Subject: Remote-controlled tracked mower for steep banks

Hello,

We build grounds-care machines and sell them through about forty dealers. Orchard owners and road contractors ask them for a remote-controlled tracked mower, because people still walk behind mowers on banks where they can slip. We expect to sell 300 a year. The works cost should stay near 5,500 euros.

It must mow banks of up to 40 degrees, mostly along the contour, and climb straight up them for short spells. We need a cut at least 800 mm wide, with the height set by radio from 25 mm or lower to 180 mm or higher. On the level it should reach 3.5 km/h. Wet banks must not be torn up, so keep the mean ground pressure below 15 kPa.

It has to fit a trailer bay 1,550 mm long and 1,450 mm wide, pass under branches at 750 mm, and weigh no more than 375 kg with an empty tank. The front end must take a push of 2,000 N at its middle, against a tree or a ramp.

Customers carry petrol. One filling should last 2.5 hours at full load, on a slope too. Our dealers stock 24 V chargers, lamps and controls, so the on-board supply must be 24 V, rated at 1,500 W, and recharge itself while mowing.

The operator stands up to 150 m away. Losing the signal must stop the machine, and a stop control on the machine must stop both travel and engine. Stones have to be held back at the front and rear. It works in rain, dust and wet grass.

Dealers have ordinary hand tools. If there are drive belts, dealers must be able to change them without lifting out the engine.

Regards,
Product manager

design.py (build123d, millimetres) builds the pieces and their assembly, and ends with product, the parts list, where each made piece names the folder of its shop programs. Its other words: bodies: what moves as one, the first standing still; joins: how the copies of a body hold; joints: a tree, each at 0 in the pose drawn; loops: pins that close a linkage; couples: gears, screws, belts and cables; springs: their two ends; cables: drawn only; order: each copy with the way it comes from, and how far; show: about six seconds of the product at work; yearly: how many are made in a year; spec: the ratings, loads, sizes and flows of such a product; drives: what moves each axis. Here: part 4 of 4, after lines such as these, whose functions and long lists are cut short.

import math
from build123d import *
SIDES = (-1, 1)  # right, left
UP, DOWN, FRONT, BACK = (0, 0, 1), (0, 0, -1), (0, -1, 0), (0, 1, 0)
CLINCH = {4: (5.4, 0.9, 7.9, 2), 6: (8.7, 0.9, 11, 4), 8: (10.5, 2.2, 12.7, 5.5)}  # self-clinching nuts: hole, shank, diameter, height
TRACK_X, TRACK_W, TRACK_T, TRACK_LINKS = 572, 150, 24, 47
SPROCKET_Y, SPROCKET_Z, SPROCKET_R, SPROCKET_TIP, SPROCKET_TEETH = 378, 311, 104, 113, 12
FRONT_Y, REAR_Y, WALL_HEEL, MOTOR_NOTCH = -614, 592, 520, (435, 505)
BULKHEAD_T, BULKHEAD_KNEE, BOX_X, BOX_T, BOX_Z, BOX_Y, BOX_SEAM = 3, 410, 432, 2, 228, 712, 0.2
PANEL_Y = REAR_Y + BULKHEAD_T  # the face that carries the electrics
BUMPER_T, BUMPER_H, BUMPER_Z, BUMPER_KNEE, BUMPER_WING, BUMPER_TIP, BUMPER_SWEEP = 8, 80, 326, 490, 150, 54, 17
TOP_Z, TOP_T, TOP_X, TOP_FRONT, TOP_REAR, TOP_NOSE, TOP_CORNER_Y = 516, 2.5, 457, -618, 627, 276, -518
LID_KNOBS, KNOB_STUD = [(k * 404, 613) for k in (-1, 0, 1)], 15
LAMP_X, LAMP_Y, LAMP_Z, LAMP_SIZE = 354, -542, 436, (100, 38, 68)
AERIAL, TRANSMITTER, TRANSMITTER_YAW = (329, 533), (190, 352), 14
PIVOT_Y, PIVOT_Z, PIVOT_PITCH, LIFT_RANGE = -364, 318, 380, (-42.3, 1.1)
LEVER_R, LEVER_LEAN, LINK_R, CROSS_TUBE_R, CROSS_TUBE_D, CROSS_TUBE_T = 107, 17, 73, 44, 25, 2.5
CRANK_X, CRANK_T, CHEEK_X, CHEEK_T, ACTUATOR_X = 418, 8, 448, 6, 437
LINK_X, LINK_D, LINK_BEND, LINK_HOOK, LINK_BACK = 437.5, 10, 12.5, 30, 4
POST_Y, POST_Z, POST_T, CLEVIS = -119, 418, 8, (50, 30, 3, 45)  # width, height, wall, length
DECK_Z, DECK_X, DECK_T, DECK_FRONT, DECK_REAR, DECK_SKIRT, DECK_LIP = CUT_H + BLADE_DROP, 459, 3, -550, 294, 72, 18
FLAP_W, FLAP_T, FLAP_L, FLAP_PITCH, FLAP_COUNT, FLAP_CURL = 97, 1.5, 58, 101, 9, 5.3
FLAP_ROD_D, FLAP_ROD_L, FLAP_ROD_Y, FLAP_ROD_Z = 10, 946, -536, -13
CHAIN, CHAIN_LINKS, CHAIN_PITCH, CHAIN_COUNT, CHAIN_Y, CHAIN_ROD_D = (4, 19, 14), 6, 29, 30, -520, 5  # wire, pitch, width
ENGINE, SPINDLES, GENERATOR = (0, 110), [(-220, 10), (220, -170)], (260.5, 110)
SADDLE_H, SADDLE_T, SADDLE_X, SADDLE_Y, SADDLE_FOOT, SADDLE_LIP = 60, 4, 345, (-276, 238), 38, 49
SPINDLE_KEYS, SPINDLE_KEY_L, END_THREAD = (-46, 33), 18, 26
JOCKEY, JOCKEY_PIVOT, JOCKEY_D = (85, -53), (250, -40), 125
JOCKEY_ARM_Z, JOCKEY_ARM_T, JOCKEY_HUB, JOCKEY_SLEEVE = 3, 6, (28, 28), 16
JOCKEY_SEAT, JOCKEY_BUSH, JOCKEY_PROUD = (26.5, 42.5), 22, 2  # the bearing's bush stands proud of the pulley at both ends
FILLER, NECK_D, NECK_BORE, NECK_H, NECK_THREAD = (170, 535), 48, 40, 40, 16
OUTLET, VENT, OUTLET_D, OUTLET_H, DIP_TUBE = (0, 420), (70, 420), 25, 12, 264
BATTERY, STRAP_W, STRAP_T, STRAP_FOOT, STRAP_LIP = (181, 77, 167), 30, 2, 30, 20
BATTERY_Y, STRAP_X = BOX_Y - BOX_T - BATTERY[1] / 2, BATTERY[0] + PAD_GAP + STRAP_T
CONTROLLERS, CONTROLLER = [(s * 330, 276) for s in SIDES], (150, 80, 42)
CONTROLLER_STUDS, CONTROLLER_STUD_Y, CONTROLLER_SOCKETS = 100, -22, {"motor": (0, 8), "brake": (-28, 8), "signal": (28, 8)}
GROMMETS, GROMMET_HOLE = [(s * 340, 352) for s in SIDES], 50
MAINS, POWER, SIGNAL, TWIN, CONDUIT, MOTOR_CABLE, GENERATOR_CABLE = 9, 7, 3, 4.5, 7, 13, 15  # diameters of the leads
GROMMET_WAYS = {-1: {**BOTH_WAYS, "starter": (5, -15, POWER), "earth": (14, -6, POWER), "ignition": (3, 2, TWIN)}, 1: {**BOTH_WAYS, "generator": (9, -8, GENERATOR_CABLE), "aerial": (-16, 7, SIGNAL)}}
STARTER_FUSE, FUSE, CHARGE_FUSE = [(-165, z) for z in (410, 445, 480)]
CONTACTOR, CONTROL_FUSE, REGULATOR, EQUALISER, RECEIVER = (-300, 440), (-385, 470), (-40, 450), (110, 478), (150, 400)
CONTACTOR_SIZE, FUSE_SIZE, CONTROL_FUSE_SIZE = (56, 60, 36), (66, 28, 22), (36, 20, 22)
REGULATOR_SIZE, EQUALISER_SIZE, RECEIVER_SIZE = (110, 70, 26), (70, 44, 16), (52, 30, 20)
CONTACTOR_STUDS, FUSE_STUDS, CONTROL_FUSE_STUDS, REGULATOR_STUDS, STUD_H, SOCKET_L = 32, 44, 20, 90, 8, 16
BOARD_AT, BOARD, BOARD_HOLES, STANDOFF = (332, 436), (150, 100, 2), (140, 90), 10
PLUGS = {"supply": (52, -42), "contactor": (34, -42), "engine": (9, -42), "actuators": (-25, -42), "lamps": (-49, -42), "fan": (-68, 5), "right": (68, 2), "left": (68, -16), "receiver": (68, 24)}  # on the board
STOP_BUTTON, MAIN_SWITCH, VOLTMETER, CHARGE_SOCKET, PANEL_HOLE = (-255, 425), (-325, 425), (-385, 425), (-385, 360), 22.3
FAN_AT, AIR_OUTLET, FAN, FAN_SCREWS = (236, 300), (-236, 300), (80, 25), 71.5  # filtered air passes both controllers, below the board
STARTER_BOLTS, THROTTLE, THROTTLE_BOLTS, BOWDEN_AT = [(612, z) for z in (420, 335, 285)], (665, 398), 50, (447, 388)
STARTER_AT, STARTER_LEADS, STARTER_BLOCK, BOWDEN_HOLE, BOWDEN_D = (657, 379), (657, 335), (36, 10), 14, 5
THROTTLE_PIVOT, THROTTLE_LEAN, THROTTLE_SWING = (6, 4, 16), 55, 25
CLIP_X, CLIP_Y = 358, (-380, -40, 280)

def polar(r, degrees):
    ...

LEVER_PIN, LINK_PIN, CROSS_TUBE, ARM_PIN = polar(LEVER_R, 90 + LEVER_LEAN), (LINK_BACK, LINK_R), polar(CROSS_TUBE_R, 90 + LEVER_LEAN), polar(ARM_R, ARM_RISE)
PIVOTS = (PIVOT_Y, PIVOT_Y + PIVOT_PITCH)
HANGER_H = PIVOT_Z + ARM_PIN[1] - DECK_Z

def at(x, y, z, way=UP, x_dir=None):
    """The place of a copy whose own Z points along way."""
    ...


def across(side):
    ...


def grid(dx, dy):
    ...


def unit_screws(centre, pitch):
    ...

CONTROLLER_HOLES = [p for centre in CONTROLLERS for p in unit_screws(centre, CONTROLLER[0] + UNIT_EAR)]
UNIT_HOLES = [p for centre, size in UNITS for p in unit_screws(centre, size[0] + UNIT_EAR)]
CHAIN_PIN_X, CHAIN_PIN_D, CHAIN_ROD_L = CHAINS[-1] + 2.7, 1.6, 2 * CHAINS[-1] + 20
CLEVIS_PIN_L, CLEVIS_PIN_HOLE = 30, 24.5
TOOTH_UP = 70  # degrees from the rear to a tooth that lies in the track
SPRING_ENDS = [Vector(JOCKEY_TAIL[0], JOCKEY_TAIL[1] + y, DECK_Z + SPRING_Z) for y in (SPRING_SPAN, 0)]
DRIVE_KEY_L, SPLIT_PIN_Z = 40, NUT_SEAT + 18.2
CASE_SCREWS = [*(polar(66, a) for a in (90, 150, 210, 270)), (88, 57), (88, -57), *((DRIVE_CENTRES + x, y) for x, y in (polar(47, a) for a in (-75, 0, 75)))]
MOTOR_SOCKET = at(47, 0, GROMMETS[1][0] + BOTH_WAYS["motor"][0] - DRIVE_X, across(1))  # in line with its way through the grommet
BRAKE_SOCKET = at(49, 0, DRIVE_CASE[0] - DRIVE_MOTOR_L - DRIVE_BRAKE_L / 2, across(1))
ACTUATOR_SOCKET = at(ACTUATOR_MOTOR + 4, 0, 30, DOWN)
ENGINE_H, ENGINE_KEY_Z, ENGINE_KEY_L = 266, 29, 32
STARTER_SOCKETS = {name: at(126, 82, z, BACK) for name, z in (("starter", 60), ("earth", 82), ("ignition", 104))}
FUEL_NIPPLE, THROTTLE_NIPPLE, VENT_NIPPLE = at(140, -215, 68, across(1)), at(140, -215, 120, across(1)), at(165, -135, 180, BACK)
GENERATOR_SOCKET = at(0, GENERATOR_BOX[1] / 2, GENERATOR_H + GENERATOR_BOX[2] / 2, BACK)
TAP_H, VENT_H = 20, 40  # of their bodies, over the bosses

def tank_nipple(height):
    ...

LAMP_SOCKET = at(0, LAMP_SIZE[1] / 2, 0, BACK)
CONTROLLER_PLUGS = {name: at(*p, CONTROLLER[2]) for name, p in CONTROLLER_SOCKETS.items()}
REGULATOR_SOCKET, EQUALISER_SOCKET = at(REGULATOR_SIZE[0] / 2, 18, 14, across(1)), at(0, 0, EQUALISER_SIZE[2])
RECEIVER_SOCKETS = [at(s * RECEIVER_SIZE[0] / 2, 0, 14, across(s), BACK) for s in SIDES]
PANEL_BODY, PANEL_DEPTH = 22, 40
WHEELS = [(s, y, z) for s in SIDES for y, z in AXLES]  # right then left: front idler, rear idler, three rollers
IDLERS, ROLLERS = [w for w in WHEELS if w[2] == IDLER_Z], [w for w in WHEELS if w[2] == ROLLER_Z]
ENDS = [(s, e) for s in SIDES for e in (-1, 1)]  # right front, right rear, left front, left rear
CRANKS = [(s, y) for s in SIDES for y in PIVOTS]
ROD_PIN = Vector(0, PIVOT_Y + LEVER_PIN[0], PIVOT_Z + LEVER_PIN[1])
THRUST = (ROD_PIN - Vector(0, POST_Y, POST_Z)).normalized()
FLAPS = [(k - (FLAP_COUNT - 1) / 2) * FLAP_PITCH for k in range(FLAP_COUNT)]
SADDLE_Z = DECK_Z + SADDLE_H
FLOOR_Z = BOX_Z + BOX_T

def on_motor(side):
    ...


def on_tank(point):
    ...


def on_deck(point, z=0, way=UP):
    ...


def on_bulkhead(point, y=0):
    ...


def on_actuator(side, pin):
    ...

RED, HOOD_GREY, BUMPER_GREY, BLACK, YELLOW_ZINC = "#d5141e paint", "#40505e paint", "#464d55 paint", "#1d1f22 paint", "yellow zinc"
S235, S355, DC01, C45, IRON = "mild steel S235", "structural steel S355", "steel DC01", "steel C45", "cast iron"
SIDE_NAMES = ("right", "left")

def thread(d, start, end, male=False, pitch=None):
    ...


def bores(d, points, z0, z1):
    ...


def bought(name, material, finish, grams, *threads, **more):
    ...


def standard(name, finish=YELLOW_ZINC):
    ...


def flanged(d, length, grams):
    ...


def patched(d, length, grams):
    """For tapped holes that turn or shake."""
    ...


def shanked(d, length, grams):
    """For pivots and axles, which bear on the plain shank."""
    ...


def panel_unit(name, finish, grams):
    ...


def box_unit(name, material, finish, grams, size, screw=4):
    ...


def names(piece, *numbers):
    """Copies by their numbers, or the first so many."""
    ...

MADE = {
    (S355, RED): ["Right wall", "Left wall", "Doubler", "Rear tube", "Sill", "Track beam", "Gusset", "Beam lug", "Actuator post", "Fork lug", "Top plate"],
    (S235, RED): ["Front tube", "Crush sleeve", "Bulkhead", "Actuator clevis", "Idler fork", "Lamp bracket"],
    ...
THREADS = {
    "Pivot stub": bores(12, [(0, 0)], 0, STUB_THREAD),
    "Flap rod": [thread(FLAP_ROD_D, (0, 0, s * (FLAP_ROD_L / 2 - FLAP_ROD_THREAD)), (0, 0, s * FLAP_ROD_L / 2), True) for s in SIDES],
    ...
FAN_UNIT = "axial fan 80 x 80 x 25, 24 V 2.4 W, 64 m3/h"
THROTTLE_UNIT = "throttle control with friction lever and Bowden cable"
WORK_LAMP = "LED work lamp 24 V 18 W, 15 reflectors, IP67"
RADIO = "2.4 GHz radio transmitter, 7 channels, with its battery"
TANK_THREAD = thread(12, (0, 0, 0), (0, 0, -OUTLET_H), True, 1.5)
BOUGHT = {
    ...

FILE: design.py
    "Guard chain": bought(f"link chain DIN5685-A 4 x 19, {CHAIN_LINKS} links, 100 kg, zinc-plated", "mild steel", "zinc steel", 34),
    "Fuel cap": bought("sealed locking fuel cap M48 x 3 with gasket, one-way air inlet and 0.1 bar pressure relief", "PA6", "black plastic", 110, thread(NECK_D, (0, 0, 0), (0, 0, -NECK_THREAD), pitch=3)),
    "Fuel tap": bought("top-draw fuel tap M12 x 1.5 for 6 mm hose, with dip tube, strainer, sealing washer and hose clip", "brass", "brass", 120, TANK_THREAD),
    "Vent valve": bought("roll-over tank vent valve M12 x 1.5 for 6 mm hose, with float above the thread, sealing washer and hose clip", "brass", "brass", 45, TANK_THREAD),
    "Battery": bought("sealed lead battery 12 V 20 Ah", "lead in ABS", "black plastic", 6200),
    "Battery pad": bought("self-adhesive soft closed-cell sponge strip 30 x 5, 0.44 m", "foam EPDM", "black rubber", 10),
    "Motor controller": box_unit("brushless motor controller 24 V, 55 A, 70 A peak, with brake output and motor heat limit", "aluminium", "aluminium", 720, CONTROLLER, 5),
    "Contactor": box_unit("DC contactor 24 V coil, 150 A", "copper and brass in PA6", "black plastic", 320, CONTACTOR_SIZE),
    **{name: box_unit(f"bolt-down fuse {amps} A in its holder", "copper and brass in PA6", "black plastic", 60, FUSE_SIZE) for name, amps in (("Main fuse", 150), ("Starter fuse", 125), ("Charge fuse", 70))},
    "Control fuse": box_unit("blade fuse 10 A in its holder", "copper and brass in PA6", "black plastic", 20, CONTROL_FUSE_SIZE),
    "Regulator": box_unit("rectifier and regulator 28 V 55 A", "aluminium", "aluminium", 380, REGULATOR_SIZE),
    "Equaliser": box_unit("battery equaliser 2 x 12 V, 5 A, potted, with fused leads", "aluminium", "aluminium", 110, EQUALISER_SIZE),
    "Receiver": box_unit("2.4 GHz receiver, 7 channels, 5 V, with fail-safe, potted", "ABS with brass inserts", "black plastic", 35, RECEIVER_SIZE),
    "Stop button": panel_unit("emergency stop button 22 mm, 40 mm head, twist release, 2 NC, 24 V 10 A", "red plastic", 45),
    "Main switch": panel_unit("key switch 22 mm, 24 V 10 A", "black plastic", 50),
    "Voltmeter": panel_unit("panel voltmeter 22 mm, 6 to 60 V", "black plastic", 20),
    "Charge socket": panel_unit("charging socket 22 mm, 2 poles, 24 V 10 A", "black plastic", 25),
    "Panel nut": bought("hex lock nut M22x1.5, 27 across flats", "PA6", "black plastic", 2, thread(PANEL_BODY, (0, 0, 0), (0, 0, 5), pitch=1.5)),
    "Fan frame": bought(FAN_UNIT, "pbt, glass-filled", "black plastic", 44, *bores(4, grid(FAN_SCREWS, FAN_SCREWS), 0, 12)),
    "Fan rotor": bought(FAN_UNIT, "pbt, glass-filled", "dark grey plastic", 30),
    "Starter box": bought("engine switch box 12 V with key switch, breaker and starter relay 100 A", "steel", BLACK, 850),
    "Throttle case": bought(THROTTLE_UNIT, "PA6", "black plastic", 110, *bores(6, unit_screws((0, 0), THROTTLE_BOLTS), 0, 14)),
    "Throttle lever": bought(THROTTLE_UNIT, "PA6", "#e8285a plastic", 25),
    "Lamp housing": bought(WORK_LAMP, "aluminium", BLACK, 260),
    "Lamp lens": bought(WORK_LAMP, "PC", "chrome", 25),
    "Aerial": bought("2.4 GHz aerial on a magnet foot", "ferrite magnet, steel and ABS", "black plastic", 130),
    "Transmitter": bought(RADIO, "ABS", "white plastic", 520),
    "Transmitter stick": bought(RADIO, "ABS and aluminium", "grey plastic", 10),
    **{f"{side} grommet": bought(f"split sealing grommet for a 50 mm hole, 3 mm panel, {len(GROMMET_WAYS[s])} leads", "rubber EPDM", "black rubber", 15) for s, side in zip(SIDES, ("Right", "Left"))},
    "Air filter": bought("louvred filter cover for 80 mm fans, with G3 mat and gasket, IP54", "ABS", "black plastic", 45),
    "Lid seal": bought("self-adhesive closed-cell sponge strip 10 x 3, 2 m", "foam EPDM", "black rubber", 9),
    "Lid pin": bought("unthreaded weld stud ISO 13918 UT 6 x 20", "mild steel", RED, 4.4),
    "Spindle shim": bought("shim ring DIN 988 25 x 35 x 1", "steel", "steel", 3.7),
    "Throttle grommet": bought("rubber grommet for a 14 mm hole, 14 x 5, 3 mm panel", "rubber EPDM", "black rubber", 1),
    "Cable clip": bought("self-adhesive open cable clip for 20 mm", "PA6", "black plastic", 3),
    "Standoff": bought("brass board pillar M3 x 10, tapped through", "brass", "brass", 1.6, thread(3, (0, 0, 0), (0, 0, STANDOFF))),
    "Star knob": bought("star knob 32, M6x15 stud, DIN 6336", "pa6, glass-filled, on a steel stud", "black plastic", 14, thread(6, (0, 0, 0), (0, 0, -KNOB_STUD), True)),
    "Crank bush": bought("flanged composite bush 20 x 23 x 16.5, flange 30", "steel and PTFE", "zinc steel", 15),
    "Pivot circlip": bought("shaft circlip DIN 471 20 x 1.2, groove 19 x 1.3", "spring steel", "blackened steel", 1.3, flexible=True),
    "Deck pin": bought("clevis pin ISO2341 B 12 x 30, 3.2 mm cross hole, zinc-plated", "mild steel", YELLOW_ZINC, 35),
    "Castle nut": bought("castle nut DIN 935 M20, zinc-plated", "steel", YELLOW_ZINC, 75, thread(20, (0, 0, 0), (0, 0, 16))),
    "Axle bolt": shanked(20, 140, 420), "Clevis bolt": shanked(10, 75, 56), "Lever bolt": shanked(10, 50, 41),
    "Link spring pin": bought("slotted spring pin ISO 8752 3 x 18", "spring steel", "blackened steel", 0.6),
    **{name: bought("self-clinching nut M8 for sheet from 3.2, zinc-plated", "steel", "zinc steel", 3.5, thread(8, (0, 0, -CLINCH[8][1]), (0, 0, CLINCH[8][3]))) for name in ("Rail nut", "Generator nut")},
    "End washer": bought("large or penny washer ISO7093 M10, 30 x 2.5, zinc steel", "mild steel", "zinc steel", 12),
    **{name: bought(f"parallel key DIN6885 A 8 x 7 x {length}, steel C45", C45, "steel", round(0.42 * length)) for name, length in (("Sprocket key", DRIVE_KEY_L), ("Spindle key", SPINDLE_KEY_L), ("Engine key", ENGINE_KEY_L))},
    **{name: bought(f"cotter pin DIN 94 {size}, zinc-plated", "mild steel", "zinc steel", grams) for name, size, grams in (("Sprocket split pin", "4 x 40", 4.1), ("Deck split pin", "3.2 x 20", 1.4), ("Chain rod pin", "1.6 x 10", 0.2))},
    **{f"{place} bearing {ring} ring": bought(f"sealed ball bearing {size}", "bearing steel", "steel", grams * share)
       for place, size, grams in (("Wheel", "6005-2RS, 25 x 47 x 12", 80), ("Spindle", "6205-2RS C3, 25 x 52 x 15", 128)) for ring, share in (("inner", 0.25), ("outer", 0.75))},
    "Bumper bolt": flanged(10, 65, 54), "Generator bolt": flanged(8, 25, 17), "Panel bolt": flanged(8, 12, 13), "Nose bolt": flanged(6, 12, 6), "Tank bolt": flanged(6, 10, 6), "Cover bolt": flanged(6, 10, 6),
    "Starter box bolt": flanged(6, 16, 8), "Drive bolt": patched(10, 25, 24), "Pivot bolt": patched(12, 20, 32), "Housing bolt": patched(8, 12, 10), "Blade bolt": patched(10, 25, 24),
    "Blade screw": patched(10, 16, 20), "Pulley bolt": patched(10, 25, 24), "Jockey axle": patched(10, 30, 27), "Engine bolt": patched(10, 20, 22), "Throttle bolt": patched(6, 12, 5),
    **{name: standard(f"ISO4017 M{size}") for name, size in {"Tension screw": "12x150", "Curtain bolt": "6x20", "Jockey bolt": "10x50", "Saddle bolt": "10x20", "Strap bolt": "6x16", "Lamp bolt": "8x40"}.items()},
    **{name: standard(f"ISO7040 M{size}") for name, size in {
        "Bumper nut": 10, "Axle nut": 20, "Actuator nut": 10, "Flap rod nut": 10, "Curtain nut": 6, "Jockey nut": 10, "Saddle nut": 10, "Strap nut": 6, "Starter box nut": 6, "Lamp nut": 8}.items()},
    **{name: standard(size, "zinc steel") for name, size in {
        "Controller screw": "ISO4762 M5x10", "Unit screw": "ISO4762 M4x10", "Filter screw": "ISO7045 M4x25", "Board screw": "ISO7045 M3x6", "Standoff screw": "ISO7045 M3x8",
        "Clinch nut": "CLINCH M6", "Cover nut": "CLINCH M6", "Nose nut": "CLINCH M6", "Filter nut": "CLINCH M4"}.items()},
    "Tension nut": standard("ISO4032 M12"), "Eye bolt nut": standard("ISO4032 M8"), "Link washer": standard("ISO7089 M10"), "Sprocket washer": standard("ISO7089 M20"), "Deck pin washer": standard("ISO7089 M12"),
}

# Bodies and joints
WHEEL_NAMES = [f"{side} {wheel}" for side in SIDE_NAMES for wheel in ("front idler", "rear idler", "front roller", "middle roller", "rear roller")]
WHEEL_COPIES = [f"Idler-{IDLERS.index(w) + 1}" if w in IDLERS else f"Roller-{ROLLERS.index(w) + 1}" for w in WHEELS]
X_AXIS = (1, 0, 0)


def crank_copies(n):
    return [*(f"{piece}-{n}" for piece in ("Bell crank", "Crank hub", "Deck pin", "Deck pin washer", "Deck split pin")), *names("Crank bush", 2 * n - 1, 2 * n)]


def spindle_copies(n):
    return [*(f"{piece}-{n}" for piece in ("Spindle", "Blade holder", "Blade", "Blade bolt", "Spindle pulley", "End washer", "Pulley bolt")),
            *(c for piece in ("Spindle bearing inner ring", "Spindle shim", "Spindle key", "Blade screw") for c in names(piece, 2 * n - 1, 2 * n))]

BODIES = {
    "chassis": [],
    **{f"{side} sprocket": [f"{piece}-{n}" for piece in ("Output shaft", "Sprocket key", "Sprocket", "Sprocket washer", "Castle nut", "Sprocket split pin")] for n, side in enumerate(SIDE_NAMES, 1)},
    **{name: [copy, *names("Wheel bearing outer ring", 2 * n - 1, 2 * n)] for n, (name, copy) in enumerate(zip(WHEEL_NAMES, WHEEL_COPIES), 1)},
    "rockshaft": [*crank_copies(1), *crank_copies(3), "Cross tube-1", *names("Lever cheek", 2), *names("Lever bolt", 2), *names("Actuator nut", 3, 4)],
    **{f"{side} rear crank": crank_copies(2 * n) for n, side in enumerate(SIDE_NAMES, 1)},
    **{f"{side} link": [f"Link rod-{n}", *(c for piece in ("Link washer", "Link spring pin") for c in names(piece, 2 * n - 1, 2 * n))] for n, side in enumerate(SIDE_NAMES, 1)},
    **{f"{side} actuator": [f"Actuator housing-{n}", f"Actuator motor-{n}"] for n, side in enumerate(SIDE_NAMES, 1)},
    **{f"{side} actuator rod": [f"Actuator rod-{n}"] for n, side in enumerate(SIDE_NAMES, 1)},
    "deck": [c for piece, count in {
        "Deck": 1, "Deck hanger": 2, "Slotted hanger": 2, "Rod lug": 2, "Flap rod": 1, "Flap rod nut": 2, "Guard chain": CHAIN_COUNT, "Chain rod": 1, "Chain rod pin": 2, "Rear curtain": 1, "Curtain strip": 1, "Curtain bolt": 5, "Curtain nut": 5,
        "Spindle housing": 2, "Housing bolt": 8, "Spindle bearing outer ring": 4, "Jockey sleeve": 1, "Jockey bolt": 1, "Jockey nut": 1, "Spring lug": 1, "Eye bolt": 1, "Eye bolt nut": 2, "Jockey spring": 1, "Engine saddle": 1, "Saddle bolt": 4, "Saddle nut": 4,
        "Engine block": 1, "Engine shroud": 1, "Engine silencer": 1, "Tail pipe": 1, "Engine bolt": 4, "Generator": 1, "Generator bolt": 2, "Generator nut": 2, "Blade belt": 1, "Generator belt": 1,
        "Drive cover": 1, "Belt cover": 2, "Cover nut": 12, "Cover bolt": 12}.items() for c in names(piece, count)] + ["End washer-4"],
    "crankshaft": ["Crankshaft-1", "Engine key-1", "Engine pulley-1", "End washer-3", "Pulley bolt-3"],
    **{f"{side} spindle": spindle_copies(n) for n, side in enumerate(SIDE_NAMES, 1)},
    "generator rotor": ["Generator rotor-1"],
    "jockey arm": ["Jockey hub-1", "Jockey arm-1", "Jockey boss-1", "Spring post-1", "Jockey bearing-1", "Jockey axle-1"],
    "jockey pulley": ["Jockey pulley-1"],
    **{f"flap {n}": [f"Flap-{n}"] for n in range(1, FLAP_COUNT + 1)},
    "fan rotor": ["Fan rotor-1"],
    "throttle lever": ["Throttle lever-1"],
}


def hinge(name, on, moves, place, axis=X_AXIS, **more):
    return {"name": name, "type": "hinge", "on": on, "moves": moves, "at": list(place), "axis": list(axis), **more}


def stroke(lift):
    """How far an actuator's rod has moved out at this angle of the rockshaft."""
    y, z = polar(LEVER_R, 90 + LEVER_LEAN + lift)
    return round(math.dist((PIVOT_Y + y, PIVOT_Z + z), (POST_Y, POST_Z)) - math.dist((ROD_PIN.Y, ROD_PIN.Z), (POST_Y, POST_Z)), 1)


ARM_Z, LINK_Z = DECK_Z + HANGER_H, PIVOT_Z + LINK_R
JOINTS = [
    *(hinge(f"{side} track", "chassis", f"{side} sprocket", (s * TRACK_X, SPROCKET_Y, SPROCKET_Z)) for s, side in zip(SIDES, SIDE_NAMES)),
    *(hinge(name, "chassis", name, (s * TRACK_X, y, z)) for name, (s, y, z) in zip(WHEEL_NAMES, WHEELS)),
    hinge("lift", "chassis", "rockshaft", (0, PIVOT_Y, PIVOT_Z), range=list(LIFT_RANGE), holds_by=["Actuator housing-1", "Actuator rod-1"]),  # cutting height 20 to 200
    hinge("deck level", "rockshaft", "deck", (0, PIVOT_Y + ARM_PIN[0], ARM_Z)),
    *(joint for s, side in zip(SIDES, SIDE_NAMES) for joint in (
        hinge(f"{side} rear crank", "chassis", f"{side} rear crank", (s * CRANK_X, PIVOTS[1], PIVOT_Z)),
        hinge(f"{side} link", "rockshaft", f"{side} link", (s * CRANK_X, PIVOT_Y + LINK_BACK, LINK_Z)),
        hinge(f"{side} actuator swing", "chassis", f"{side} actuator", (s * ACTUATOR_X, POST_Y, POST_Z)),
        {"name": f"{side} actuator", "type": "slide", "on": f"{side} actuator", "moves": f"{side} actuator rod", "at": [s * ACTUATOR_X, POST_Y, POST_Z], "axis": list(THRUST), "range": [stroke(a) for a in LIFT_RANGE]})),
    hinge("engine", "deck", "crankshaft", (*ENGINE, SADDLE_Z), DOWN),
    *(hinge(f"{side} blade", "deck", f"{side} spindle", (*p, DECK_Z), DOWN) for p, side in zip(SPINDLES, SIDE_NAMES)),
    hinge("generator", "deck", "generator rotor", (*GENERATOR, SADDLE_Z), DOWN),
    hinge("jockey arm", "deck", "jockey arm", (*JOCKEY_PIVOT, DECK_Z + JOCKEY_ARM_Z), UP, range=[-14, 8], holds_by="load"),  # from pushed back for a new belt to a stretched one; the spring holds it against the belt
    hinge("jockey pulley", "jockey arm", "jockey pulley", (*JOCKEY, DECK_Z + JOCKEY_SEAT[0]), DOWN),
    *(hinge(f"flap {n}", "deck", f"flap {n}", (x, FLAP_ROD_Y, DECK_Z + FLAP_ROD_Z), slack=True) for n, x in enumerate(FLAPS, 1)),
    hinge("fan", "chassis", "fan rotor", (FAN_AT[0], BOX_Y - BOX_T, FAN_AT[1]), FRONT),
    hinge("throttle", "chassis", "throttle lever", (BOX_X + THROTTLE_PIVOT[2], THROTTLE[0] + THROTTLE_PIVOT[0], THROTTLE[1] + THROTTLE_PIVOT[1]), range=[-THROTTLE_SWING, THROTTLE_SWING], holds_by=["Throttle case-1", "Throttle lever-1"]),
]
LOOPS = [{"between": pair, "at": list(place), "axis": list(X_AXIS), **more} for s, side in zip(SIDES, SIDE_NAMES) for pair, place, more in (
    ([f"{side} link", f"{side} rear crank"], (s * CRANK_X, PIVOTS[1] + LINK_BACK, LINK_Z), {}),
    (["deck", f"{side} rear crank"], (s * CRANK_X, PIVOTS[1] + ARM_PIN[0], ARM_Z), {"type": "slot", "along": list(BACK)}),  # the deck's weight keeps the slot's flat upper end on the pin
    ([f"{side} actuator rod", "rockshaft"], (s * ACTUATOR_X, ROD_PIN.Y, ROD_PIN.Z), {}))]
COUPLES = [
    *({"follows": name, "drive": f"{SIDE_NAMES[s > 0]} track", "between": [copy, f"Sprocket-{1 + (s > 0)}"], "belt": f"Track-{1 + (s > 0)}"} for name, copy, (s, _, _) in zip(WHEEL_NAMES, WHEEL_COPIES, WHEELS)),
    *({"follows": f"{side} blade", "drive": "engine", "between": [f"Spindle pulley-{n}", "Engine pulley-1"], "belt": "Blade belt-1"} for n, side in enumerate(SIDE_NAMES, 1)),
    {"follows": "jockey pulley", "drive": "engine", "between": ["Jockey pulley-1", "Engine pulley-1"], "belt": "Blade belt-1", "crossed": True},
    {"follows": "generator", "drive": "engine", "between": ["Generator rotor-1", "Engine pulley-1"], "belt": "Generator belt-1"},
]
# Travel: 2.07 N m x 48 x 0.9 is 89 N m at 32 A and 2.7 km/h, and 180 at 65 A; lightly loaded it runs 4 km/h. At 345 kg with fuel and a rolling resistance of 0.08,
# it climbs 23 degrees without end. Banks of 30 degrees take 110 N m and of 45 degrees 148, for some minutes; steep ground is mown along its contours.
TRACK_RATED, TRACK_PEAK = 89, 180
DRIVES = [
    *({"joint": f"{side} track", "by": [f"Gear case-{n}", f"Output shaft-{n}"], "rated": TRACK_RATED, "peak": TRACK_PEAK, "speed": 560, "brake": True} for n, side in enumerate(SIDE_NAMES, 1)),
    *({"joint": f"{side} actuator", "by": [f"Actuator housing-{n}", f"Actuator rod-{n}"], "rated": 1500, "peak": 2000, "speed": 6, "brake": True} for n, side in enumerate(SIDE_NAMES, 1)),
    {"joint": "engine", "by": ["Engine block-1", "Crankshaft-1"], "rated": 24.4, "peak": 27, "speed": 21600},
]


def pairs(how, *couples):
    return [[a, b, how] for a, b in couples]


WALLS, PANELS = ("Right wall-1", "Left wall-1"), ("Right panel-1", "Left panel-1")
HANGER_COPIES, GROMMET_COPIES = [*names("Deck hanger", 2), *names("Slotted hanger", 2)], ["Right grommet-1", "Left grommet-1", "Throttle grommet-1"]
SPACERS = [f"{copy.split('-')[0]} spacer-{2 * int(copy.split('-')[1]) - k}" for copy in WHEEL_COPIES for k in (1, 0)]
JOINS = [
    *pairs("weld", *((wall, other) for n, wall in enumerate(WALLS, 1) for other in ("Front tube-1", f"Doubler-{n}", f"Sill-{n}", "Bulkhead-1", f"Track beam-{n}", f"Actuator post-{n}")), ("Bulkhead-1", "Electrical box-1")),
    *pairs("weld", *(("Rear tube-1", c) for c in names("Doubler", 2)), *zip(names("Sill", 2), names("Track beam", 2))),
    *pairs("weld", *((f"Gusset-{3 * n + k}", other) for n in (0, 1) for k in (1, 2, 3) for other in (WALLS[n], f"Track beam-{n + 1}"))),
    *pairs("weld", *zip(names("Beam lug", 4), names("Track beam", 1, 1, 2, 2)), *zip(names("Fork lug", 4), names("Idler fork", 4)), *zip(names("Actuator clevis", 2), names("Actuator post", 2))),
    *pairs("weld", *zip(names("Crank hub", 4), names("Bell crank", 4)), *(("Cross tube-1", c) for c in (*names("Bell crank", 1, 3), *names("Lever cheek", 2)))),
    *pairs("weld", *(("Deck-1", c) for c in (*HANGER_COPIES, *names("Rod lug", 2), "Spring lug-1")), *(("Jockey arm-1", c) for c in ("Jockey hub-1", "Jockey boss-1", "Spring post-1")), ("Tail pipe-1", "Engine silencer-1")),
    *pairs("weld", *((a, b) for a in ("Tank bottom-1", "Tank top-1", "Tank back-1") for b in names("Tank end", 2)), ("Tank bottom-1", "Tank back-1")),
    *pairs("weld", *(("Tank top-1", c) for c in ("Tank bottom-1", "Tank back-1", "Filler neck-1", *names("Outlet boss", 2))), *(("Box lid-1", c) for c in names("Lid pin", 2))),
    *pairs("weld", *(("Top plate-1", c) for c in (*PANELS, *names("Lamp bracket", 2))), *(("Hood-1", c) for c in names("Hood end", 2))),
    *pairs("press", *((f"Clinch nut-{n}", "Bulkhead-1" if n <= 7 else "Top plate-1") for n in range(1, 14))),
    *pairs("press", *((f"Rail nut-{n + 1}", WALLS[n // 2]) for n in range(4)), *((f"Cover nut-{n}", "Deck-1" if n <= 6 else "Engine saddle-1") for n in range(1, 13))),
    *pairs("press", *((c, sheet) for nuts, sheet in ((names("Generator nut", 2), "Engine saddle-1"), (names("Nose nut", 2), "Top plate-1"), (names("Filter nut", 4), "Electrical box-1")) for c in nuts)),
    *pairs("weld", *((c, "Front tube-1") for c in names("Crush sleeve", 4))),
    *pairs("press", *((f"Link spring pin-{n + 1}", f"Link rod-{n // 2 + 1}") for n in range(4)), *zip(SPACERS, names("Wheel bearing inner ring", 20))),
    *pairs("press", *((f"Wheel bearing outer ring-{n + 1}", WHEEL_COPIES[n // 2]) for n in range(20)), *((f"Crank bush-{n + 1}", f"Crank hub-{n // 2 + 1}") for n in range(8))),
    *pairs("press", *((f"Spindle bearing {ring} ring-{n + 1}", f"{piece}-{n // 2 + 1}") for ring, piece in (("inner", "Spindle"), ("outer", "Spindle housing")) for n in range(4))),
    *pairs("snap", *((c, "Bulkhead-1") for c in GROMMET_COPIES)),
    *pairs("glue", *((c, "Top plate-1") for c in names("Cable clip", 6)), ("Lid seal-1", "Box lid-1"), ("Battery pad-1", "Battery strap-1")),  # by their adhesive backs
    *pairs("linked", *((c, "Chain rod-1") for c in names("Guard chain", CHAIN_COUNT))),
    *pairs("rests", ("Chain rod-1", "Deck-1"), ("Transmitter-1", "Hood-1")),
    ["Aerial-1", "Top plate-1", "magnet"],
]


# Order of assembly
def put(copies, way=UP, travel=100, **more):
    return {"put": [copies] if isinstance(copies, str) else list(copies), "from": list(way), "travel": travel, **more}


def via(copies, *path):
    return {"put": [copies] if isinstance(copies, str) else list(copies), "path": [list(move) for move in path]}


def group(name, *steps):
    return {"group": name, "steps": list(steps)}


def first(copy):
    return {"put": [copy]}


def bearing(place, n):
    return [f"{place} bearing {ring} ring-{n}" for ring in ("inner", "outer")]


def wheel_steps(n):
    """Bearings and spacers into wheel n; then the wheel into its fork or beam, and its axle. The lock nut is tightened to 80 N m and no more: it clamps the thin spacers."""
    (s, y, _), copy = WHEELS[n - 1], WHEEL_COPIES[n - 1]
    kind, k = copy.split("-")
    steps = [group(WHEEL_NAMES[n - 1], first(copy), *(step for b, way in zip((2 * n - 1, 2 * n), SIDES) for step in (put(bearing("Wheel", b), across(way), 30), put(SPACERS[b - 1], across(way), 50))))]
    if kind == "Idler":
        steps += [group(f"fork {k}", first(f"Idler fork-{k}"), put(f"Fork lug-{k}", UP, 20)), {"put": [f"@fork {k}"], "from": list(DOWN), "travel": 200}]
    return [*steps, put(f"@{WHEEL_NAMES[n - 1]}", DOWN, 250), put(f"Axle bolt-{n}", across(s), 150), put(f"Axle nut-{n}", across(-s), 35)]


def side_steps(n, s):
    """Travel drive and track of one side."""
    out, screws = across(s), names("Case screw", n * len(CASE_SCREWS))[-len(CASE_SCREWS):]
    return [
        via([*(f"{piece}-{n}" for piece in ("Gear case", "Motor flange", "Travel motor", "Travel brake", "Output shaft")), *screws], (-s * 170, 0, 0), (0, 0, 400)),
        put(names("Drive bolt", *range(4 * n - 3, 4 * n + 1)), out, 30), put(f"Sprocket key-{n}", (0, *polar(1, TOOTH_UP)), 20),
        put(f"Sprocket-{n}", out, 100), put(f"Sprocket washer-{n}", out, 40), put(f"Castle nut-{n}", out, 40),
        put(f"Sprocket split pin-{n}", (0, *polar(s, TOOTH_UP + 90)), 45), {"put": [f"Track-{n}"], "in_place": "wound"},  # endless, and levered over the slackened idlers
    ]


def crank_steps(n):
    s = CRANKS[n - 1][0]
    return [put(f"Crank hub-{n}", across(s), 60), put(f"Crank bush-{2 * n - 1}", across(-s), 20), put(f"Crank bush-{2 * n}", across(s), 20), put(f"Pivot stub-{n}", across(s), 80), put(f"Pivot circlip-{n}", across(-s), 10)]


def spindle_steps(n):
    return [
        group(f"spindle {n}", first(f"Spindle housing-{n}"), put(bearing("Spindle", 2 * n - 1), DOWN, 30), put(f"Spindle-{n}", UP, 100), put(bearing("Spindle", 2 * n), UP, 50),
              put(f"Spindle shim-{2 * n - 1}", DOWN, 30), put(f"Spindle shim-{2 * n}", UP, 30), put(f"Spindle key-{2 * n}", across(1), 30), via(f"Spindle key-{2 * n - 1}", (5, 0, 0), (0, 0, -60))),
        put(f"@spindle {n}", DOWN, 120), put(names("Housing bolt", *range(4 * n - 3, 4 * n + 1)), UP, 20),
        put(f"Spindle pulley-{n}", UP, 40), put(f"End washer-{n}", UP, 10), put(f"Pulley bolt-{n}", UP, 30),
    ]


def blade_steps(n):
    return [put(f"Blade holder-{n}", DOWN, 40), put(f"Blade-{n}", DOWN, 20), put([f"Blade bolt-{n}", *names("Blade screw", 2 * n - 1, 2 * n)], DOWN, 30)]


DECK_STEPS = [
    first("Deck-1"), put([*HANGER_COPIES, "Spring lug-1", *names("Cover nut", 6)], UP, 20), put(names("Rod lug", 2), DOWN, 30),
    group("jockey", first("Jockey arm-1"), put(["Jockey hub-1", "Jockey boss-1", "Spring post-1"], UP, 30), put(["Jockey bearing-1", "Jockey pulley-1"], UP, 30), put("Jockey axle-1", UP, 35)),
    put("Jockey sleeve-1", UP, 20), put("@jockey", UP, 60), put("End washer-4", UP, 10), put("Jockey bolt-1", UP, 60), put("Jockey nut-1", DOWN, 100),
    *spindle_steps(1), *spindle_steps(2),
    group("engine", {"put": ["Engine block-1", "Engine shroud-1", "Engine silencer-1", "Crankshaft-1"]}, put("Tail pipe-1", DOWN, 30)),
    group("power unit", first("Engine saddle-1"), put([*names("Cover nut", *range(7, 13)), *names("Generator nut", 2)], DOWN, 20),
          put("@engine", UP, 100), put(names("Engine bolt", 4), DOWN, 30),
          put("Engine key-1", across(1), 20), put("Engine pulley-1", DOWN, 50), put("End washer-3", DOWN, 10), put("Pulley bolt-3", DOWN, 30),
          put(["Generator-1", "Generator rotor-1"], UP, 250), put(names("Generator bolt", 2), UP, 30)),
    put("@power unit", UP, 100), put(names("Saddle bolt", 4), UP, 30), put(names("Saddle nut", 4), DOWN, 20),
    # The endless belts go in through the deck's long port, with the jockey swung back and the generator slid in; the blade belt is lifted over each spindle's pulley through its port
    {"put": ["Blade belt-1"], "in_place": "wound"}, {"put": ["Generator belt-1"], "in_place": "wound"},
    group("eye bolt", first("Eye bolt-1"), put("Eye bolt nut-1", BACK, 100)), put("@eye bolt", FRONT, 90), put("Eye bolt nut-2", BACK, 80),
    {"put": ["Jockey spring-1"], "in_place": "opened"},  # hooked on slack, beside the saddle, and drawn up by the eye bolt's nut
    put("Drive cover-1", DOWN, 100), put(names("Cover bolt", 6), DOWN, 100), *blade_steps(1), *blade_steps(2),
    via("Belt cover-1", (0, 0, 4), (-70, 70, 0), (0, 0, 300)), via("Belt cover-2", (0, 0, 4), (80, -30, 0), (0, 0, 300)), put(names("Cover bolt", *range(7, 13)), UP, 15),
    put(names("Flap", FLAP_COUNT), DOWN, 80), put("Flap rod-1", across(1), FLAP_ROD_L), *(put(f"Flap rod nut-{n}", across(s), 20) for n, s in enumerate(SIDES, 1)),
    put(names("Guard chain", CHAIN_COUNT), DOWN, 60), put("Chain rod-1", across(1), CHAIN_ROD_L), put(names("Chain rod pin", 2), BACK, 15),
    put("Rear curtain-1", BACK, 20), put("Curtain strip-1", BACK, 20), put(names("Curtain bolt", 5), BACK, 30), put(names("Curtain nut", 5), FRONT, 20),
]
ORDER = [
    first("Right wall-1"), put("Doubler-1", across(1), 20), put(["Front tube-1", "Rear tube-1"], across(1), 100), put("Doubler-2", across(1), 20), put("Left wall-1", across(1), 50), put(names("Crush sleeve", 4), FRONT, 45),
    put(names("Rail nut", 4), DOWN, 20),
    group("bulkhead", first("Bulkhead-1"), put(names("Clinch nut", 4), BACK, 50), put(names("Clinch nut", 5, 6, 7), DOWN, 300)),
    group("box", first("Electrical box-1"), put(names("Filter nut", 4), FRONT, 15)), put("@bulkhead", BACK, 50), put("@box", BACK, 50),
    *(step for n, s in enumerate(SIDES, 1) for step in (put(f"Sill-{n}", across(s), 50), put(f"Track beam-{n}", across(s), 50), put(names("Gusset", *range(3 * n - 2, 3 * n + 1)), UP, 200), put(f"Actuator post-{n}", UP, 30), put(f"Actuator clevis-{n}", UP, 40))),
    put(names("Beam lug", 4), UP, 30),
    *(step for n in range(1, len(WHEELS) + 1) for step in wheel_steps(n)),
    put(names("Tension nut", 12), UP, 40), *(put(f"Tension screw-{n}", (0, -e, 0), 150) for n, (_, e) in enumerate(ENDS, 1)),
    put("Starter box-1", across(-1), 20), put(names("Starter box bolt", 3), across(-1), 25), via(names("Starter box nut", 3), (15, 0, 0), (0, 40, 0), (0, 0, 300)),
    put(GROMMET_COPIES, BACK, 15),
    put(["Throttle case-1", "Throttle lever-1"], across(1), 20), via(names("Throttle bolt", 2), (-20, 0, 0), (0, 0, 200)),
    *(via(copy, (0, 40, 0), (0, 0, 300)) for copy in (*names("Motor controller", 2), "Main fuse-1", "Control fuse-1", "Starter fuse-1", "Charge fuse-1", "Contactor-1", "Regulator-1", "Equaliser-1", "Receiver-1")),
    group("board", first("Control board-1"), put(names("Standoff", 4), FRONT, 15), put(names("Board screw", 4), BACK, 15)), via("@board", (0, 40, 0), (0, 0, 200)),
    put([*names("Controller screw", len(CONTROLLER_HOLES)), *names("Unit screw", len(UNIT_HOLES)), *names("Standoff screw", 4)], FRONT, 15),
    group("strap", first("Battery strap-1"), put("Battery pad-1", DOWN, 200)),
    *(put(copy, UP, 300) for copy in names("Battery", 2)), put("@strap", UP, 300), put(names("Strap bolt", 2), UP, 25), put(names("Strap nut", 2), DOWN, 15),
    put(["Stop button-1", "Main switch-1", "Voltmeter-1", "Charge socket-1"], BACK, 50), put(names("Panel nut", 4), FRONT, 42),
    put(["Fan frame-1", "Fan rotor-1"], UP, 250), put(names("Air filter", 2), BACK, 20), put(names("Filter screw", 8), BACK, 30),
    *(step for n, s in enumerate(SIDES, 1) for step in side_steps(n, s)),
    group("rockshaft", first("Cross tube-1"), *(put(f"Bell crank-{n}", across(s), 60) for n, s in ((1, -1), (3, 1))), *(put(f"Lever cheek-{n}", across(s), 20) for n, s in enumerate(SIDES, 1)), *crank_steps(1), *crank_steps(3)),
    *(group(f"rear crank {n}", first(f"Bell crank-{n}"), *crank_steps(n)) for n in (2, 4)),
    put("@rockshaft", DOWN, 320), put("@rear crank 2", across(1), 80), put("@rear crank 4", across(-1), 80),
    *(put(names("Pivot bolt", 2 * n - 1, 2 * n), across(s), 30) for n, s in enumerate(SIDES, 1)),
    group("deck", *DECK_STEPS), put("@deck", DOWN, 500),
    *(step for n, s in enumerate(SIDES, 1) for step in (
        via(names("Deck pin", 2 * n - 1, 2 * n), (s * (CLEVIS_PIN_L + 0.3), 0, 0), (0, 32, 0), (-s * 6, 0, 0), (0, 0, 250)),
        put(names("Deck pin washer", 2 * n - 1, 2 * n), across(-s), 15), put(names("Deck split pin", 2 * n - 1, 2 * n), UP, 25),
        via(f"Link rod-{n}", (s * 19, 0, 0), (0, 290, 0), (0, 0, 300)), put(names("Link washer", 2 * n - 1, 2 * n), across(-s), 12), put(names("Link spring pin", 2 * n - 1, 2 * n), UP, 20),
        via([f"Actuator {part}-{n}" for part in ("housing", "motor", "rod")], (0, -40, 0), (0, 0, 80)),
        put([f"Clevis bolt-{n}", f"Lever bolt-{n}"], across(s), 80), put(names("Actuator nut", n, n + 2), across(-s), 18))),
    group("tank", first("Tank bottom-1"), put("Tank back-1", BACK, 20), put("Tank top-1", UP, 270), *(put(f"Tank end-{n}", across(s), 20) for n, s in enumerate(SIDES, 1)),
          put(["Filler neck-1", *names("Outlet boss", 2)], UP, 20), put(["Fuel tap-1", "Vent valve-1"], UP, DIP_TUBE + 10)),
    put("@tank", UP, 300), put(names("Tank bolt", 4), FRONT, 15),
    put("Bumper-1", FRONT, 80), put(names("Bumper bolt", 4), FRONT, 75), put(names("Bumper nut", 4), BACK, 20),
    group("top", first("Top plate-1"), put([*PANELS, *names("Lamp bracket", 2)], DOWN, 20), put([*names("Clinch nut", *range(8, 14)), *names("Cable clip", 6)], DOWN, 15), put(names("Nose nut", 2), UP, 15),
          *(step for n, s in enumerate(SIDES, 1) for step in (put([f"Lamp housing-{n}", f"Lamp lens-{n}"], DOWN, 40), put(f"Lamp bolt-{n}", across(s), 45), put(f"Lamp nut-{n}", across(-s), 15)))),
    put("@top", UP, 250), put(names("Panel bolt", 4), UP, 200), put(names("Nose bolt", 2), DOWN, 100),
    group("hood", first("Hood-1"), put("Hood end-1", FRONT, 40), put("Hood end-2", BACK, 40)),
    group("lid", first("Box lid-1"), put(names("Lid pin", 2), DOWN, 30), put("Lid seal-1", DOWN, 30)),
    put("@hood", UP, 100), put("@lid", UP, 100), put([*names("Star knob", 9), "Fuel cap-1", "Aerial-1"], UP, 30), put(["Transmitter-1", *names("Transmitter stick", 2)], UP, 30),
]

# Rails and leads
# 24 V power: two 12 V 20 Ah batteries in series, through the 150 A fuse to the contactor in 25 mm2. The contactor feeds both motor controllers (55 A, 70 A peak each)
#   in 16 mm2. Each controller drives its motor and reads its Hall sensors through the motor cable (3 x 6 mm2 silicone and 5 x 0.25), and lifts the spring brake (1 A)
#   through the brake lead.
# 28 V charge: the generator (45 A a phase, fused in its terminal box) reaches the regulator in 3 x 10 mm2; its 55 A join the rail through the 70 A fuse in 16 mm2.
# 24 V control: from the main fuse through the 10 A fuse, the key switch and the stop button to the board, 1.5 mm2, 6.2 A at most. Charging socket
#   and voltmeter lie behind the same fuse. The stop button drops the contactor, so that the brakes close, stops the actuators and earths the ignition;
#   its second contact breaks the starter relay's coil, so that the engine's own key can't crank the blades.
#   Board relays drive the two actuators (2 A each), the lamps (1.5 A), the contactor coil (0.5 A) and the starter relay; the fan (0.1 A) runs with the board.
# 5 V: the board's regulator, 0.2 A, for its processor and the receiver, whose aerial lead comes from the top plate.
# 12 V: the left battery feeds the starter (100 A for seconds) through the 125 A fuse and the relay in the engine switch box, out and back in 16 mm2;
#   a twin lead earths the ignition. The equaliser (5 A) keeps both batteries at one voltage.
# Heavy leads end in ring lugs, and those to drives, engine, lamps and board in keyed plugs. What goes to the deck hangs in a loop, long enough for its lowest place.
PLUS, MINUS, SHEATH = "red rubber", "black rubber", "#222222 rubber"
FUEL_HOSE, PLUG_H = 10, 10


def lead(d, finish, *corners, bend=3):
    """A cable past corners on the chassis, or on the body named first in a corner. It rounds each with a radius of so many diameters."""
    bodies, places = zip(*((p[0], Vector(p[1:])) if isinstance(p[0], str) else ("chassis", Vector(p)) for p in corners))
    ways = [(b - a).normalized() for a, b in zip(places, places[1:])]
    through = [(bodies[0], places[0], ways[0])]
    for body, corner, before, after in zip(bodies[1:], places[1:], ways, ways[1:]):
        setback = max(1, bend * d * math.tan(math.radians(before.get_angle(after)) / 2))
        through += [(body, corner - before * setback, before), (body, corner + after * setback, after)]
    through.append((bodies[-1], places[-1], ways[-1]))
    through = [p for p, following in zip(through, through[1:]) if (p[1] - following[1]).length > 0.5] + through[-1:]
    return {"d": d, "finish": finish, "through": [[body, [round(v, 1) for v in place], [round(v, 3) for v in way]] for body, place, way in through]}


def out_of(place, run, body="chassis", dx=0):
    """From the plug in a socket, so far straight out."""
    return [(body, *(place * Pos(dx, 0, SOCKET_L + z)).position) for z in (0, run)]


def into(*socket_and_run, **more):
    return out_of(*socket_and_run, **more)[::-1]


def grommet(side, way, behind, ahead):
    """Forward through a grommet, straight from so far behind the bulkhead to so far ahead."""
    (x, z), (dx, dz, _) = GROMMETS[side > 0], GROMMET_WAYS[side][way]
    return [(x + side * dx, y, z + dz) for y in (PANEL_Y + behind, REAR_Y - ahead)]


def clips(side, dx, *ends):
    """Straight through the clips that lie between two y."""
    return [(side * (CLIP_X + dx), y, TOP_Z - TOP_T - 13) for y in ends]


def terminal(x):
    return x, BATTERY_Y + 24, FLOOR_Z + BATTERY[2] + 6


def studs(unit, size, pitch, y=0):
    return [(unit[0] + s * pitch / 2, PANEL_Y + size[2] + STUD_H, unit[1] - y) for s in SIDES]


def plug(name):
    x, z = PLUGS[name]
    return on_bulkhead((BOARD_AT[0] - x, BOARD_AT[1] + z), STANDOFF + BOARD[2] + PLUG_H - SOCKET_L)


def controller(side, name):
    return on_bulkhead(CONTROLLERS[side > 0]) * CONTROLLER_PLUGS[name]


def behind(device, dx=0, dz=0):
    return device[0] + dx, BOX_Y - PANEL_DEPTH, device[1] + dz


def switch_box(dy, dz):
    return at(STARTER_BLOCK[1] - BOX_X - SOCKET_L, STARTER_LEADS[0] + dy, STARTER_LEADS[1] + dz, across(1))


def on_engine(place):
    return Pos(*ENGINE, SADDLE_Z) * place


BATTERY_PLUS, LINK_MINUS, MIDDLE, BATTERY_MINUS = (terminal(x) for x in (-160.5, -20.5, 20.5, 160.5))
SWITCHED, FUSED = studs(CONTACTOR, CONTACTOR_SIZE, CONTACTOR_STUDS)
(FUSE_OUT, FUSE_IN), (STARTER_OUT, STARTER_IN), (CHARGE_OUT, CHARGE_IN) = (studs(p, FUSE_SIZE, FUSE_STUDS) for p in (FUSE, STARTER_FUSE, CHARGE_FUSE))
CONTROL_OUT, CONTROL_IN = studs(CONTROL_FUSE, CONTROL_FUSE_SIZE, CONTROL_FUSE_STUDS)
CHARGE_PLUS, CHARGE_MINUS = studs(REGULATOR, REGULATOR_SIZE, REGULATOR_STUDS)
(RIGHT_PLUS, RIGHT_MINUS), (LEFT_PLUS, LEFT_MINUS) = (studs(p, CONTROLLER, CONTROLLER_STUDS, CONTROLLER_STUD_Y) for p in CONTROLLERS)
COIL = at(CONTACTOR[0], PANEL_Y + 20, CONTACTOR[1] + CONTACTOR_SIZE[1] / 2 - SOCKET_L, UP)
BALANCE, (AERIAL_PLUG, RADIO_PLUG) = on_bulkhead(EQUALISER) * EQUALISER_SOCKET, (on_bulkhead(RECEIVER) * place for place in RECEIVER_SOCKETS)
CABLES = [
    # Batteries, contactor and controllers
    lead(MAINS, MINUS, LINK_MINUS, MIDDLE),
    lead(MAINS, PLUS, BATTERY_PLUS, (-133, 650, 428), (-139, 629, 440), FUSE_IN),
    lead(MAINS, PLUS, FUSE_OUT, (-247, 639, 444), FUSED),
    lead(POWER, PLUS, SWITCHED, (-347, 640, 416), (-378, 635, 387), (-390, 629, 348), (-383, 645, 314), RIGHT_PLUS),
    lead(POWER, PLUS, SWITCHED, (-282, 649, 440), (-143, 664, 436), (122, 679, 418), (191, 674, 398), LEFT_PLUS),
    lead(POWER, MINUS, BATTERY_MINUS, (215, 691, 411), (310, 681, 376), (345, 667, 345), LEFT_MINUS),
    lead(POWER, MINUS, BATTERY_MINUS, (131, 693, 407), (-163, 685, 420), (-207, 671, 377), RIGHT_MINUS),

    # Travel motors and their brakes
    lead(MOTOR_CABLE, SHEATH, *out_of(controller(-1, "motor"), 40), *grommet(-1, "motor", 98, 48), *out_of(on_motor(-1) * MOTOR_SOCKET, 0)[:1]),
    lead(MOTOR_CABLE, SHEATH, *out_of(controller(1, "motor"), 40), *grommet(1, "motor", 98, 48), *out_of(on_motor(1) * MOTOR_SOCKET, 0)[:1]),
    lead(TWIN, SHEATH, *out_of(controller(-1, "brake"), 12), (-351, 679, 301), (-338, 633, 358), *grommet(-1, "brake", 16, 14), (-300, 569, 362), *into(on_motor(-1) * BRAKE_SOCKET, 11)),
    lead(TWIN, SHEATH, *out_of(controller(1, "brake"), 12), (305, 668, 284), (315, 653, 341), *grommet(1, "brake", 16, 14), (268, 556, 362), *into(on_motor(1) * BRAKE_SOCKET, 10)),
    # Generator, regulator and equaliser
    lead(GENERATOR_CABLE, SHEATH, *out_of(on_bulkhead(REGULATOR) * REGULATOR_SOCKET, 26), (223, 642, 469), (353, 693, 449), *grommet(1, "generator", 43, 53), (317, 389, 304),
         ("deck", 300, 324, 286), *into(on_deck(GENERATOR, SADDLE_H) * GENERATOR_SOCKET, 131, "deck")),
    lead(POWER, PLUS, CHARGE_PLUS, (-109, 629, 463), CHARGE_IN),
    lead(POWER, PLUS, CHARGE_OUT, (-255, 639, 459), FUSED),
    lead(POWER, MINUS, CHARGE_MINUS, (69, 657, 438), (127, 682, 424), BATTERY_MINUS),
    lead(SIGNAL, PLUS, *out_of(BALANCE, 32, dx=-4), (-101, 690, 431), (-131, 692, 417), BATTERY_PLUS),
    lead(SIGNAL, PLUS, *out_of(BALANCE, 9), (62, 658, 416), MIDDLE),
    lead(SIGNAL, MINUS, *out_of(BALANCE, 7, dx=4), (168, 663, 418), BATTERY_MINUS),
    # Starter and ignition
    lead(POWER, PLUS, MIDDLE, (-19, 674, 410), (-81, 649, 410), STARTER_IN),
    lead(POWER, PLUS, STARTER_OUT, (-249, 631, 396), (-294, 636, 386), (-322, 643, 377), *into(switch_box(9, -7), 7)),
    lead(POWER, MINUS, BATTERY_MINUS, (123, 700, 424), (-193, 699, 409), (-344, 673, 358), *into(switch_box(9, 7), 19)),
    lead(POWER, PLUS, *out_of(switch_box(-4, -12), 33), *grommet(-1, "starter", 22, 112), (-239, 364, 317), (20, 334, 341), *into(on_engine(STARTER_SOCKETS["starter"]), 56, "deck")),
    lead(POWER, MINUS, *out_of(switch_box(-11, -2), 37), *grommet(-1, "earth", 16, 122), (-275, 371, 325), (-27, 327, 357), *into(on_engine(STARTER_SOCKETS["earth"]), 43, "deck")),
    lead(TWIN, SHEATH, *out_of(switch_box(-9, 9), 28), *grommet(-1, "ignition", 13, 178), (-202, 356, 372), (-11, 303, 395), *into(on_engine(STARTER_SOCKETS["ignition"]), 34, "deck")),
    lead(TWIN, SHEATH, *out_of(plug("engine"), 11), (205, 690, 429), (-229, 670, 424), (-332, 664, 380), *into(switch_box(0, 13), 3)),
    lead(TWIN, SHEATH, behind(STOP_BUTTON, 0, -6), (-299, 637, 396), (-334, 633, 373), *into(switch_box(0, 2), 19)),
    # Control supply and the rear panel
    lead(SIGNAL, PLUS, FUSED, (-302, 639, 446), (-348, 630, 461), CONTROL_IN),
    lead(SIGNAL, PLUS, CONTROL_OUT, (-367, 643, 451), (-348, 656, 439), behind(MAIN_SWITCH, -4)),
    lead(SIGNAL, PLUS, behind(MAIN_SWITCH, 4), (-309, 664, 423), (-279, 658, 425), behind(STOP_BUTTON, -4, 3)),
    lead(SIGNAL, PLUS, behind(STOP_BUTTON, 4, 3), (-233, 655, 446), (-149, 635, 482), (145, 634, 432), *into(plug("supply"), 9, dx=2)),
    lead(SIGNAL, MINUS, BATTERY_MINUS, (194, 673, 410), *into(plug("supply"), 10, dx=-2)),
    lead(SIGNAL, PLUS, behind(VOLTMETER, 4), (-357, 656, 426), (-335, 665, 429), behind(MAIN_SWITCH, 0, 5)),
    lead(SIGNAL, MINUS, behind(VOLTMETER, -4), (-388, 662, 411), (-385, 660, 383), behind(CHARGE_SOCKET, 0, 5)),
    lead(SIGNAL, PLUS, behind(CHARGE_SOCKET, -4), (-390, 660, 378), (-394, 635, 446), CONTROL_OUT),
    lead(SIGNAL, MINUS, behind(CHARGE_SOCKET, 4), (-359, 645, 385), (-345, 641, 374), (-306, 646, 333), RIGHT_MINUS),
    # From the board
    lead(TWIN, SHEATH, *out_of(plug("contactor"), 11), (206, 660, 482), (-247, 620, 488), *into(COIL, 13)),
    lead(TWIN, SHEATH, *out_of(plug("right"), 16), (170, 620, 426), (-163, 626, 333), (-240, 644, 296), *into(controller(-1, "signal"), 22)),
    lead(TWIN, SHEATH, *out_of(plug("left"), 61), (332, 701, 341), (347, 685, 308), *into(controller(1, "signal"), 9)),
    lead(TWIN, SHEATH, *out_of(RADIO_PLUG, 6), (253, 641, 441), *into(plug("receiver"), 8)),
    lead(SIGNAL, SHEATH, *out_of(plug("fan"), 5), (339, 672, 412), (305, 693, 390), (FAN_AT[0] + 26, BOX_Y - 14, FAN_AT[1] + FAN[0] / 2)),
    lead(TWIN, SHEATH, *out_of(plug("actuators"), 7, dx=3), *grommet(1, "actuator", 79, 165), (344, 397, 386), *clips(1, 4, 305, -60), (367, -75, 474),
         *into(on_actuator(1, (POST_Y, POST_Z)) * ACTUATOR_SOCKET, 7, "left actuator")),
    lead(TWIN, SHEATH, *out_of(plug("actuators"), 8, dx=-3), (248, 693, 445), (-140, 680, 424), (-235, 645, 394), *grommet(-1, "actuator", 19, 124), (-346, 403, 395), *clips(-1, 4, 305, -60),
         (-367, -84, 436), *into(on_actuator(-1, (POST_Y, POST_Z)) * ACTUATOR_SOCKET, 7, "right actuator")),
    lead(CONDUIT, SHEATH, *out_of(plug("lamps"), 58, dx=4), *grommet(1, "lamp", 25, 103), (347, 420, 393), *clips(1, -4, 305, -60), (LAMP_X, -270, 432), *clips(1, -4, -415, -478),
         *into(Pos(LAMP_X, LAMP_Y, LAMP_Z) * LAMP_SOCKET, 18)),
    lead(CONDUIT, SHEATH, *out_of(plug("lamps"), 17, dx=-4), (233, 671, 455), (-130, 638, 451), (-333, 629, 383), *grommet(-1, "lamp", 16, 94), (-352, 453, 378), *clips(-1, -4, 305, -60),
         (-LAMP_X, -270, 432), *clips(-1, -4, -415, -478), *into(Pos(-LAMP_X, LAMP_Y, LAMP_Z) * LAMP_SOCKET, 18)),
    lead(SIGNAL, SHEATH, *out_of(AERIAL_PLUG, 56), (182, 606, 357), (294, 632, 360), *grommet(1, "aerial", 8, 23), (331, 572, 381), (355, 571, 397), (470, 578, 490), (470, 578, 528),
         (400, 560, 524), (AERIAL[0] + 32, AERIAL[1], TOP_Z + 5)),
    # Throttle cable, fuel hose, and the tank's vent to the air cleaner
    lead(BOWDEN_D, SHEATH, (BOWDEN_AT[0], 618, BOWDEN_AT[1]), (BOWDEN_AT[0], 604, BOWDEN_AT[1]), (448, 316, 430), (448, 110, 459), ("deck", 381, -9, 454), *into(on_engine(THROTTLE_NIPPLE), 139, "deck"), bend=12),
    lead(FUEL_HOSE, SHEATH, *out_of(on_tank(OUTLET) * tank_nipple(TAP_H), 27), (133, 299, 362), (171, 264, 330), ("deck", 187, 157, 357), ("deck", 205, 44, 387), ("deck", 225, -56, 398),
         *into(on_engine(FUEL_NIPPLE), 53, "deck")),
    lead(FUEL_HOSE, SHEATH, *out_of(on_tank(VENT) * tank_nipple(VENT_H), 44), (207, 288, 548), ("deck", 280, 129, 570), *into(on_engine(VENT_NIPPLE), 32, "deck")),
]

product = {
    "name": "Remote-controlled hybrid tracked slope mower",
    "yearly": 300,
    "pieces": {**{name: {"folder": name.lower().replace(" ", "_"), "material": material, "finish": finish, **({"threads": THREADS[name]} if name in THREADS else {})} for (material, finish), made in MADE.items() for name in made}, **BOUGHT},
    "bodies": BODIES,
    "joins": JOINS,
    "joints": JOINTS,
    "loops": LOOPS,
    "couples": COUPLES,
    "drives": DRIVES,
    "springs": [{"copy": "Jockey spring-1", "from": ["deck", list(SPRING_ENDS[0])], "to": ["jockey arm", list(SPRING_ENDS[1])]}],
    "cables": CABLES,
    "order": ORDER,
    "show": [
        {"move": {"lift": -30, "engine": 720}, "seconds": 1.5},
        {"light": True, "seconds": 0.5},
        {"move": {"right track": 360, "left track": 360, "engine": 2880}, "seconds": 2, "steady": True},
        {"move": {"right track": 540, "left track": 180, "engine": 3960}, "seconds": 1, "steady": True},
        {"move": {"lift": 0, "engine": 4680}, "seconds": 1.5},
    ],
    "spec": {
        "grams": 335000, "size": [1300, 1340, None], "volts": 24, "watts": 1500,
        "loads": [*({"joint": f"{side} track", "newton_metres": TRACK_PEAK} for side in SIDE_NAMES), {"on": "Bumper-1", "newtons": 2000, "way": list(BACK), "at": [0, FRONT_Y - BUMPER_T, BUMPER_Z]}],
    },
}
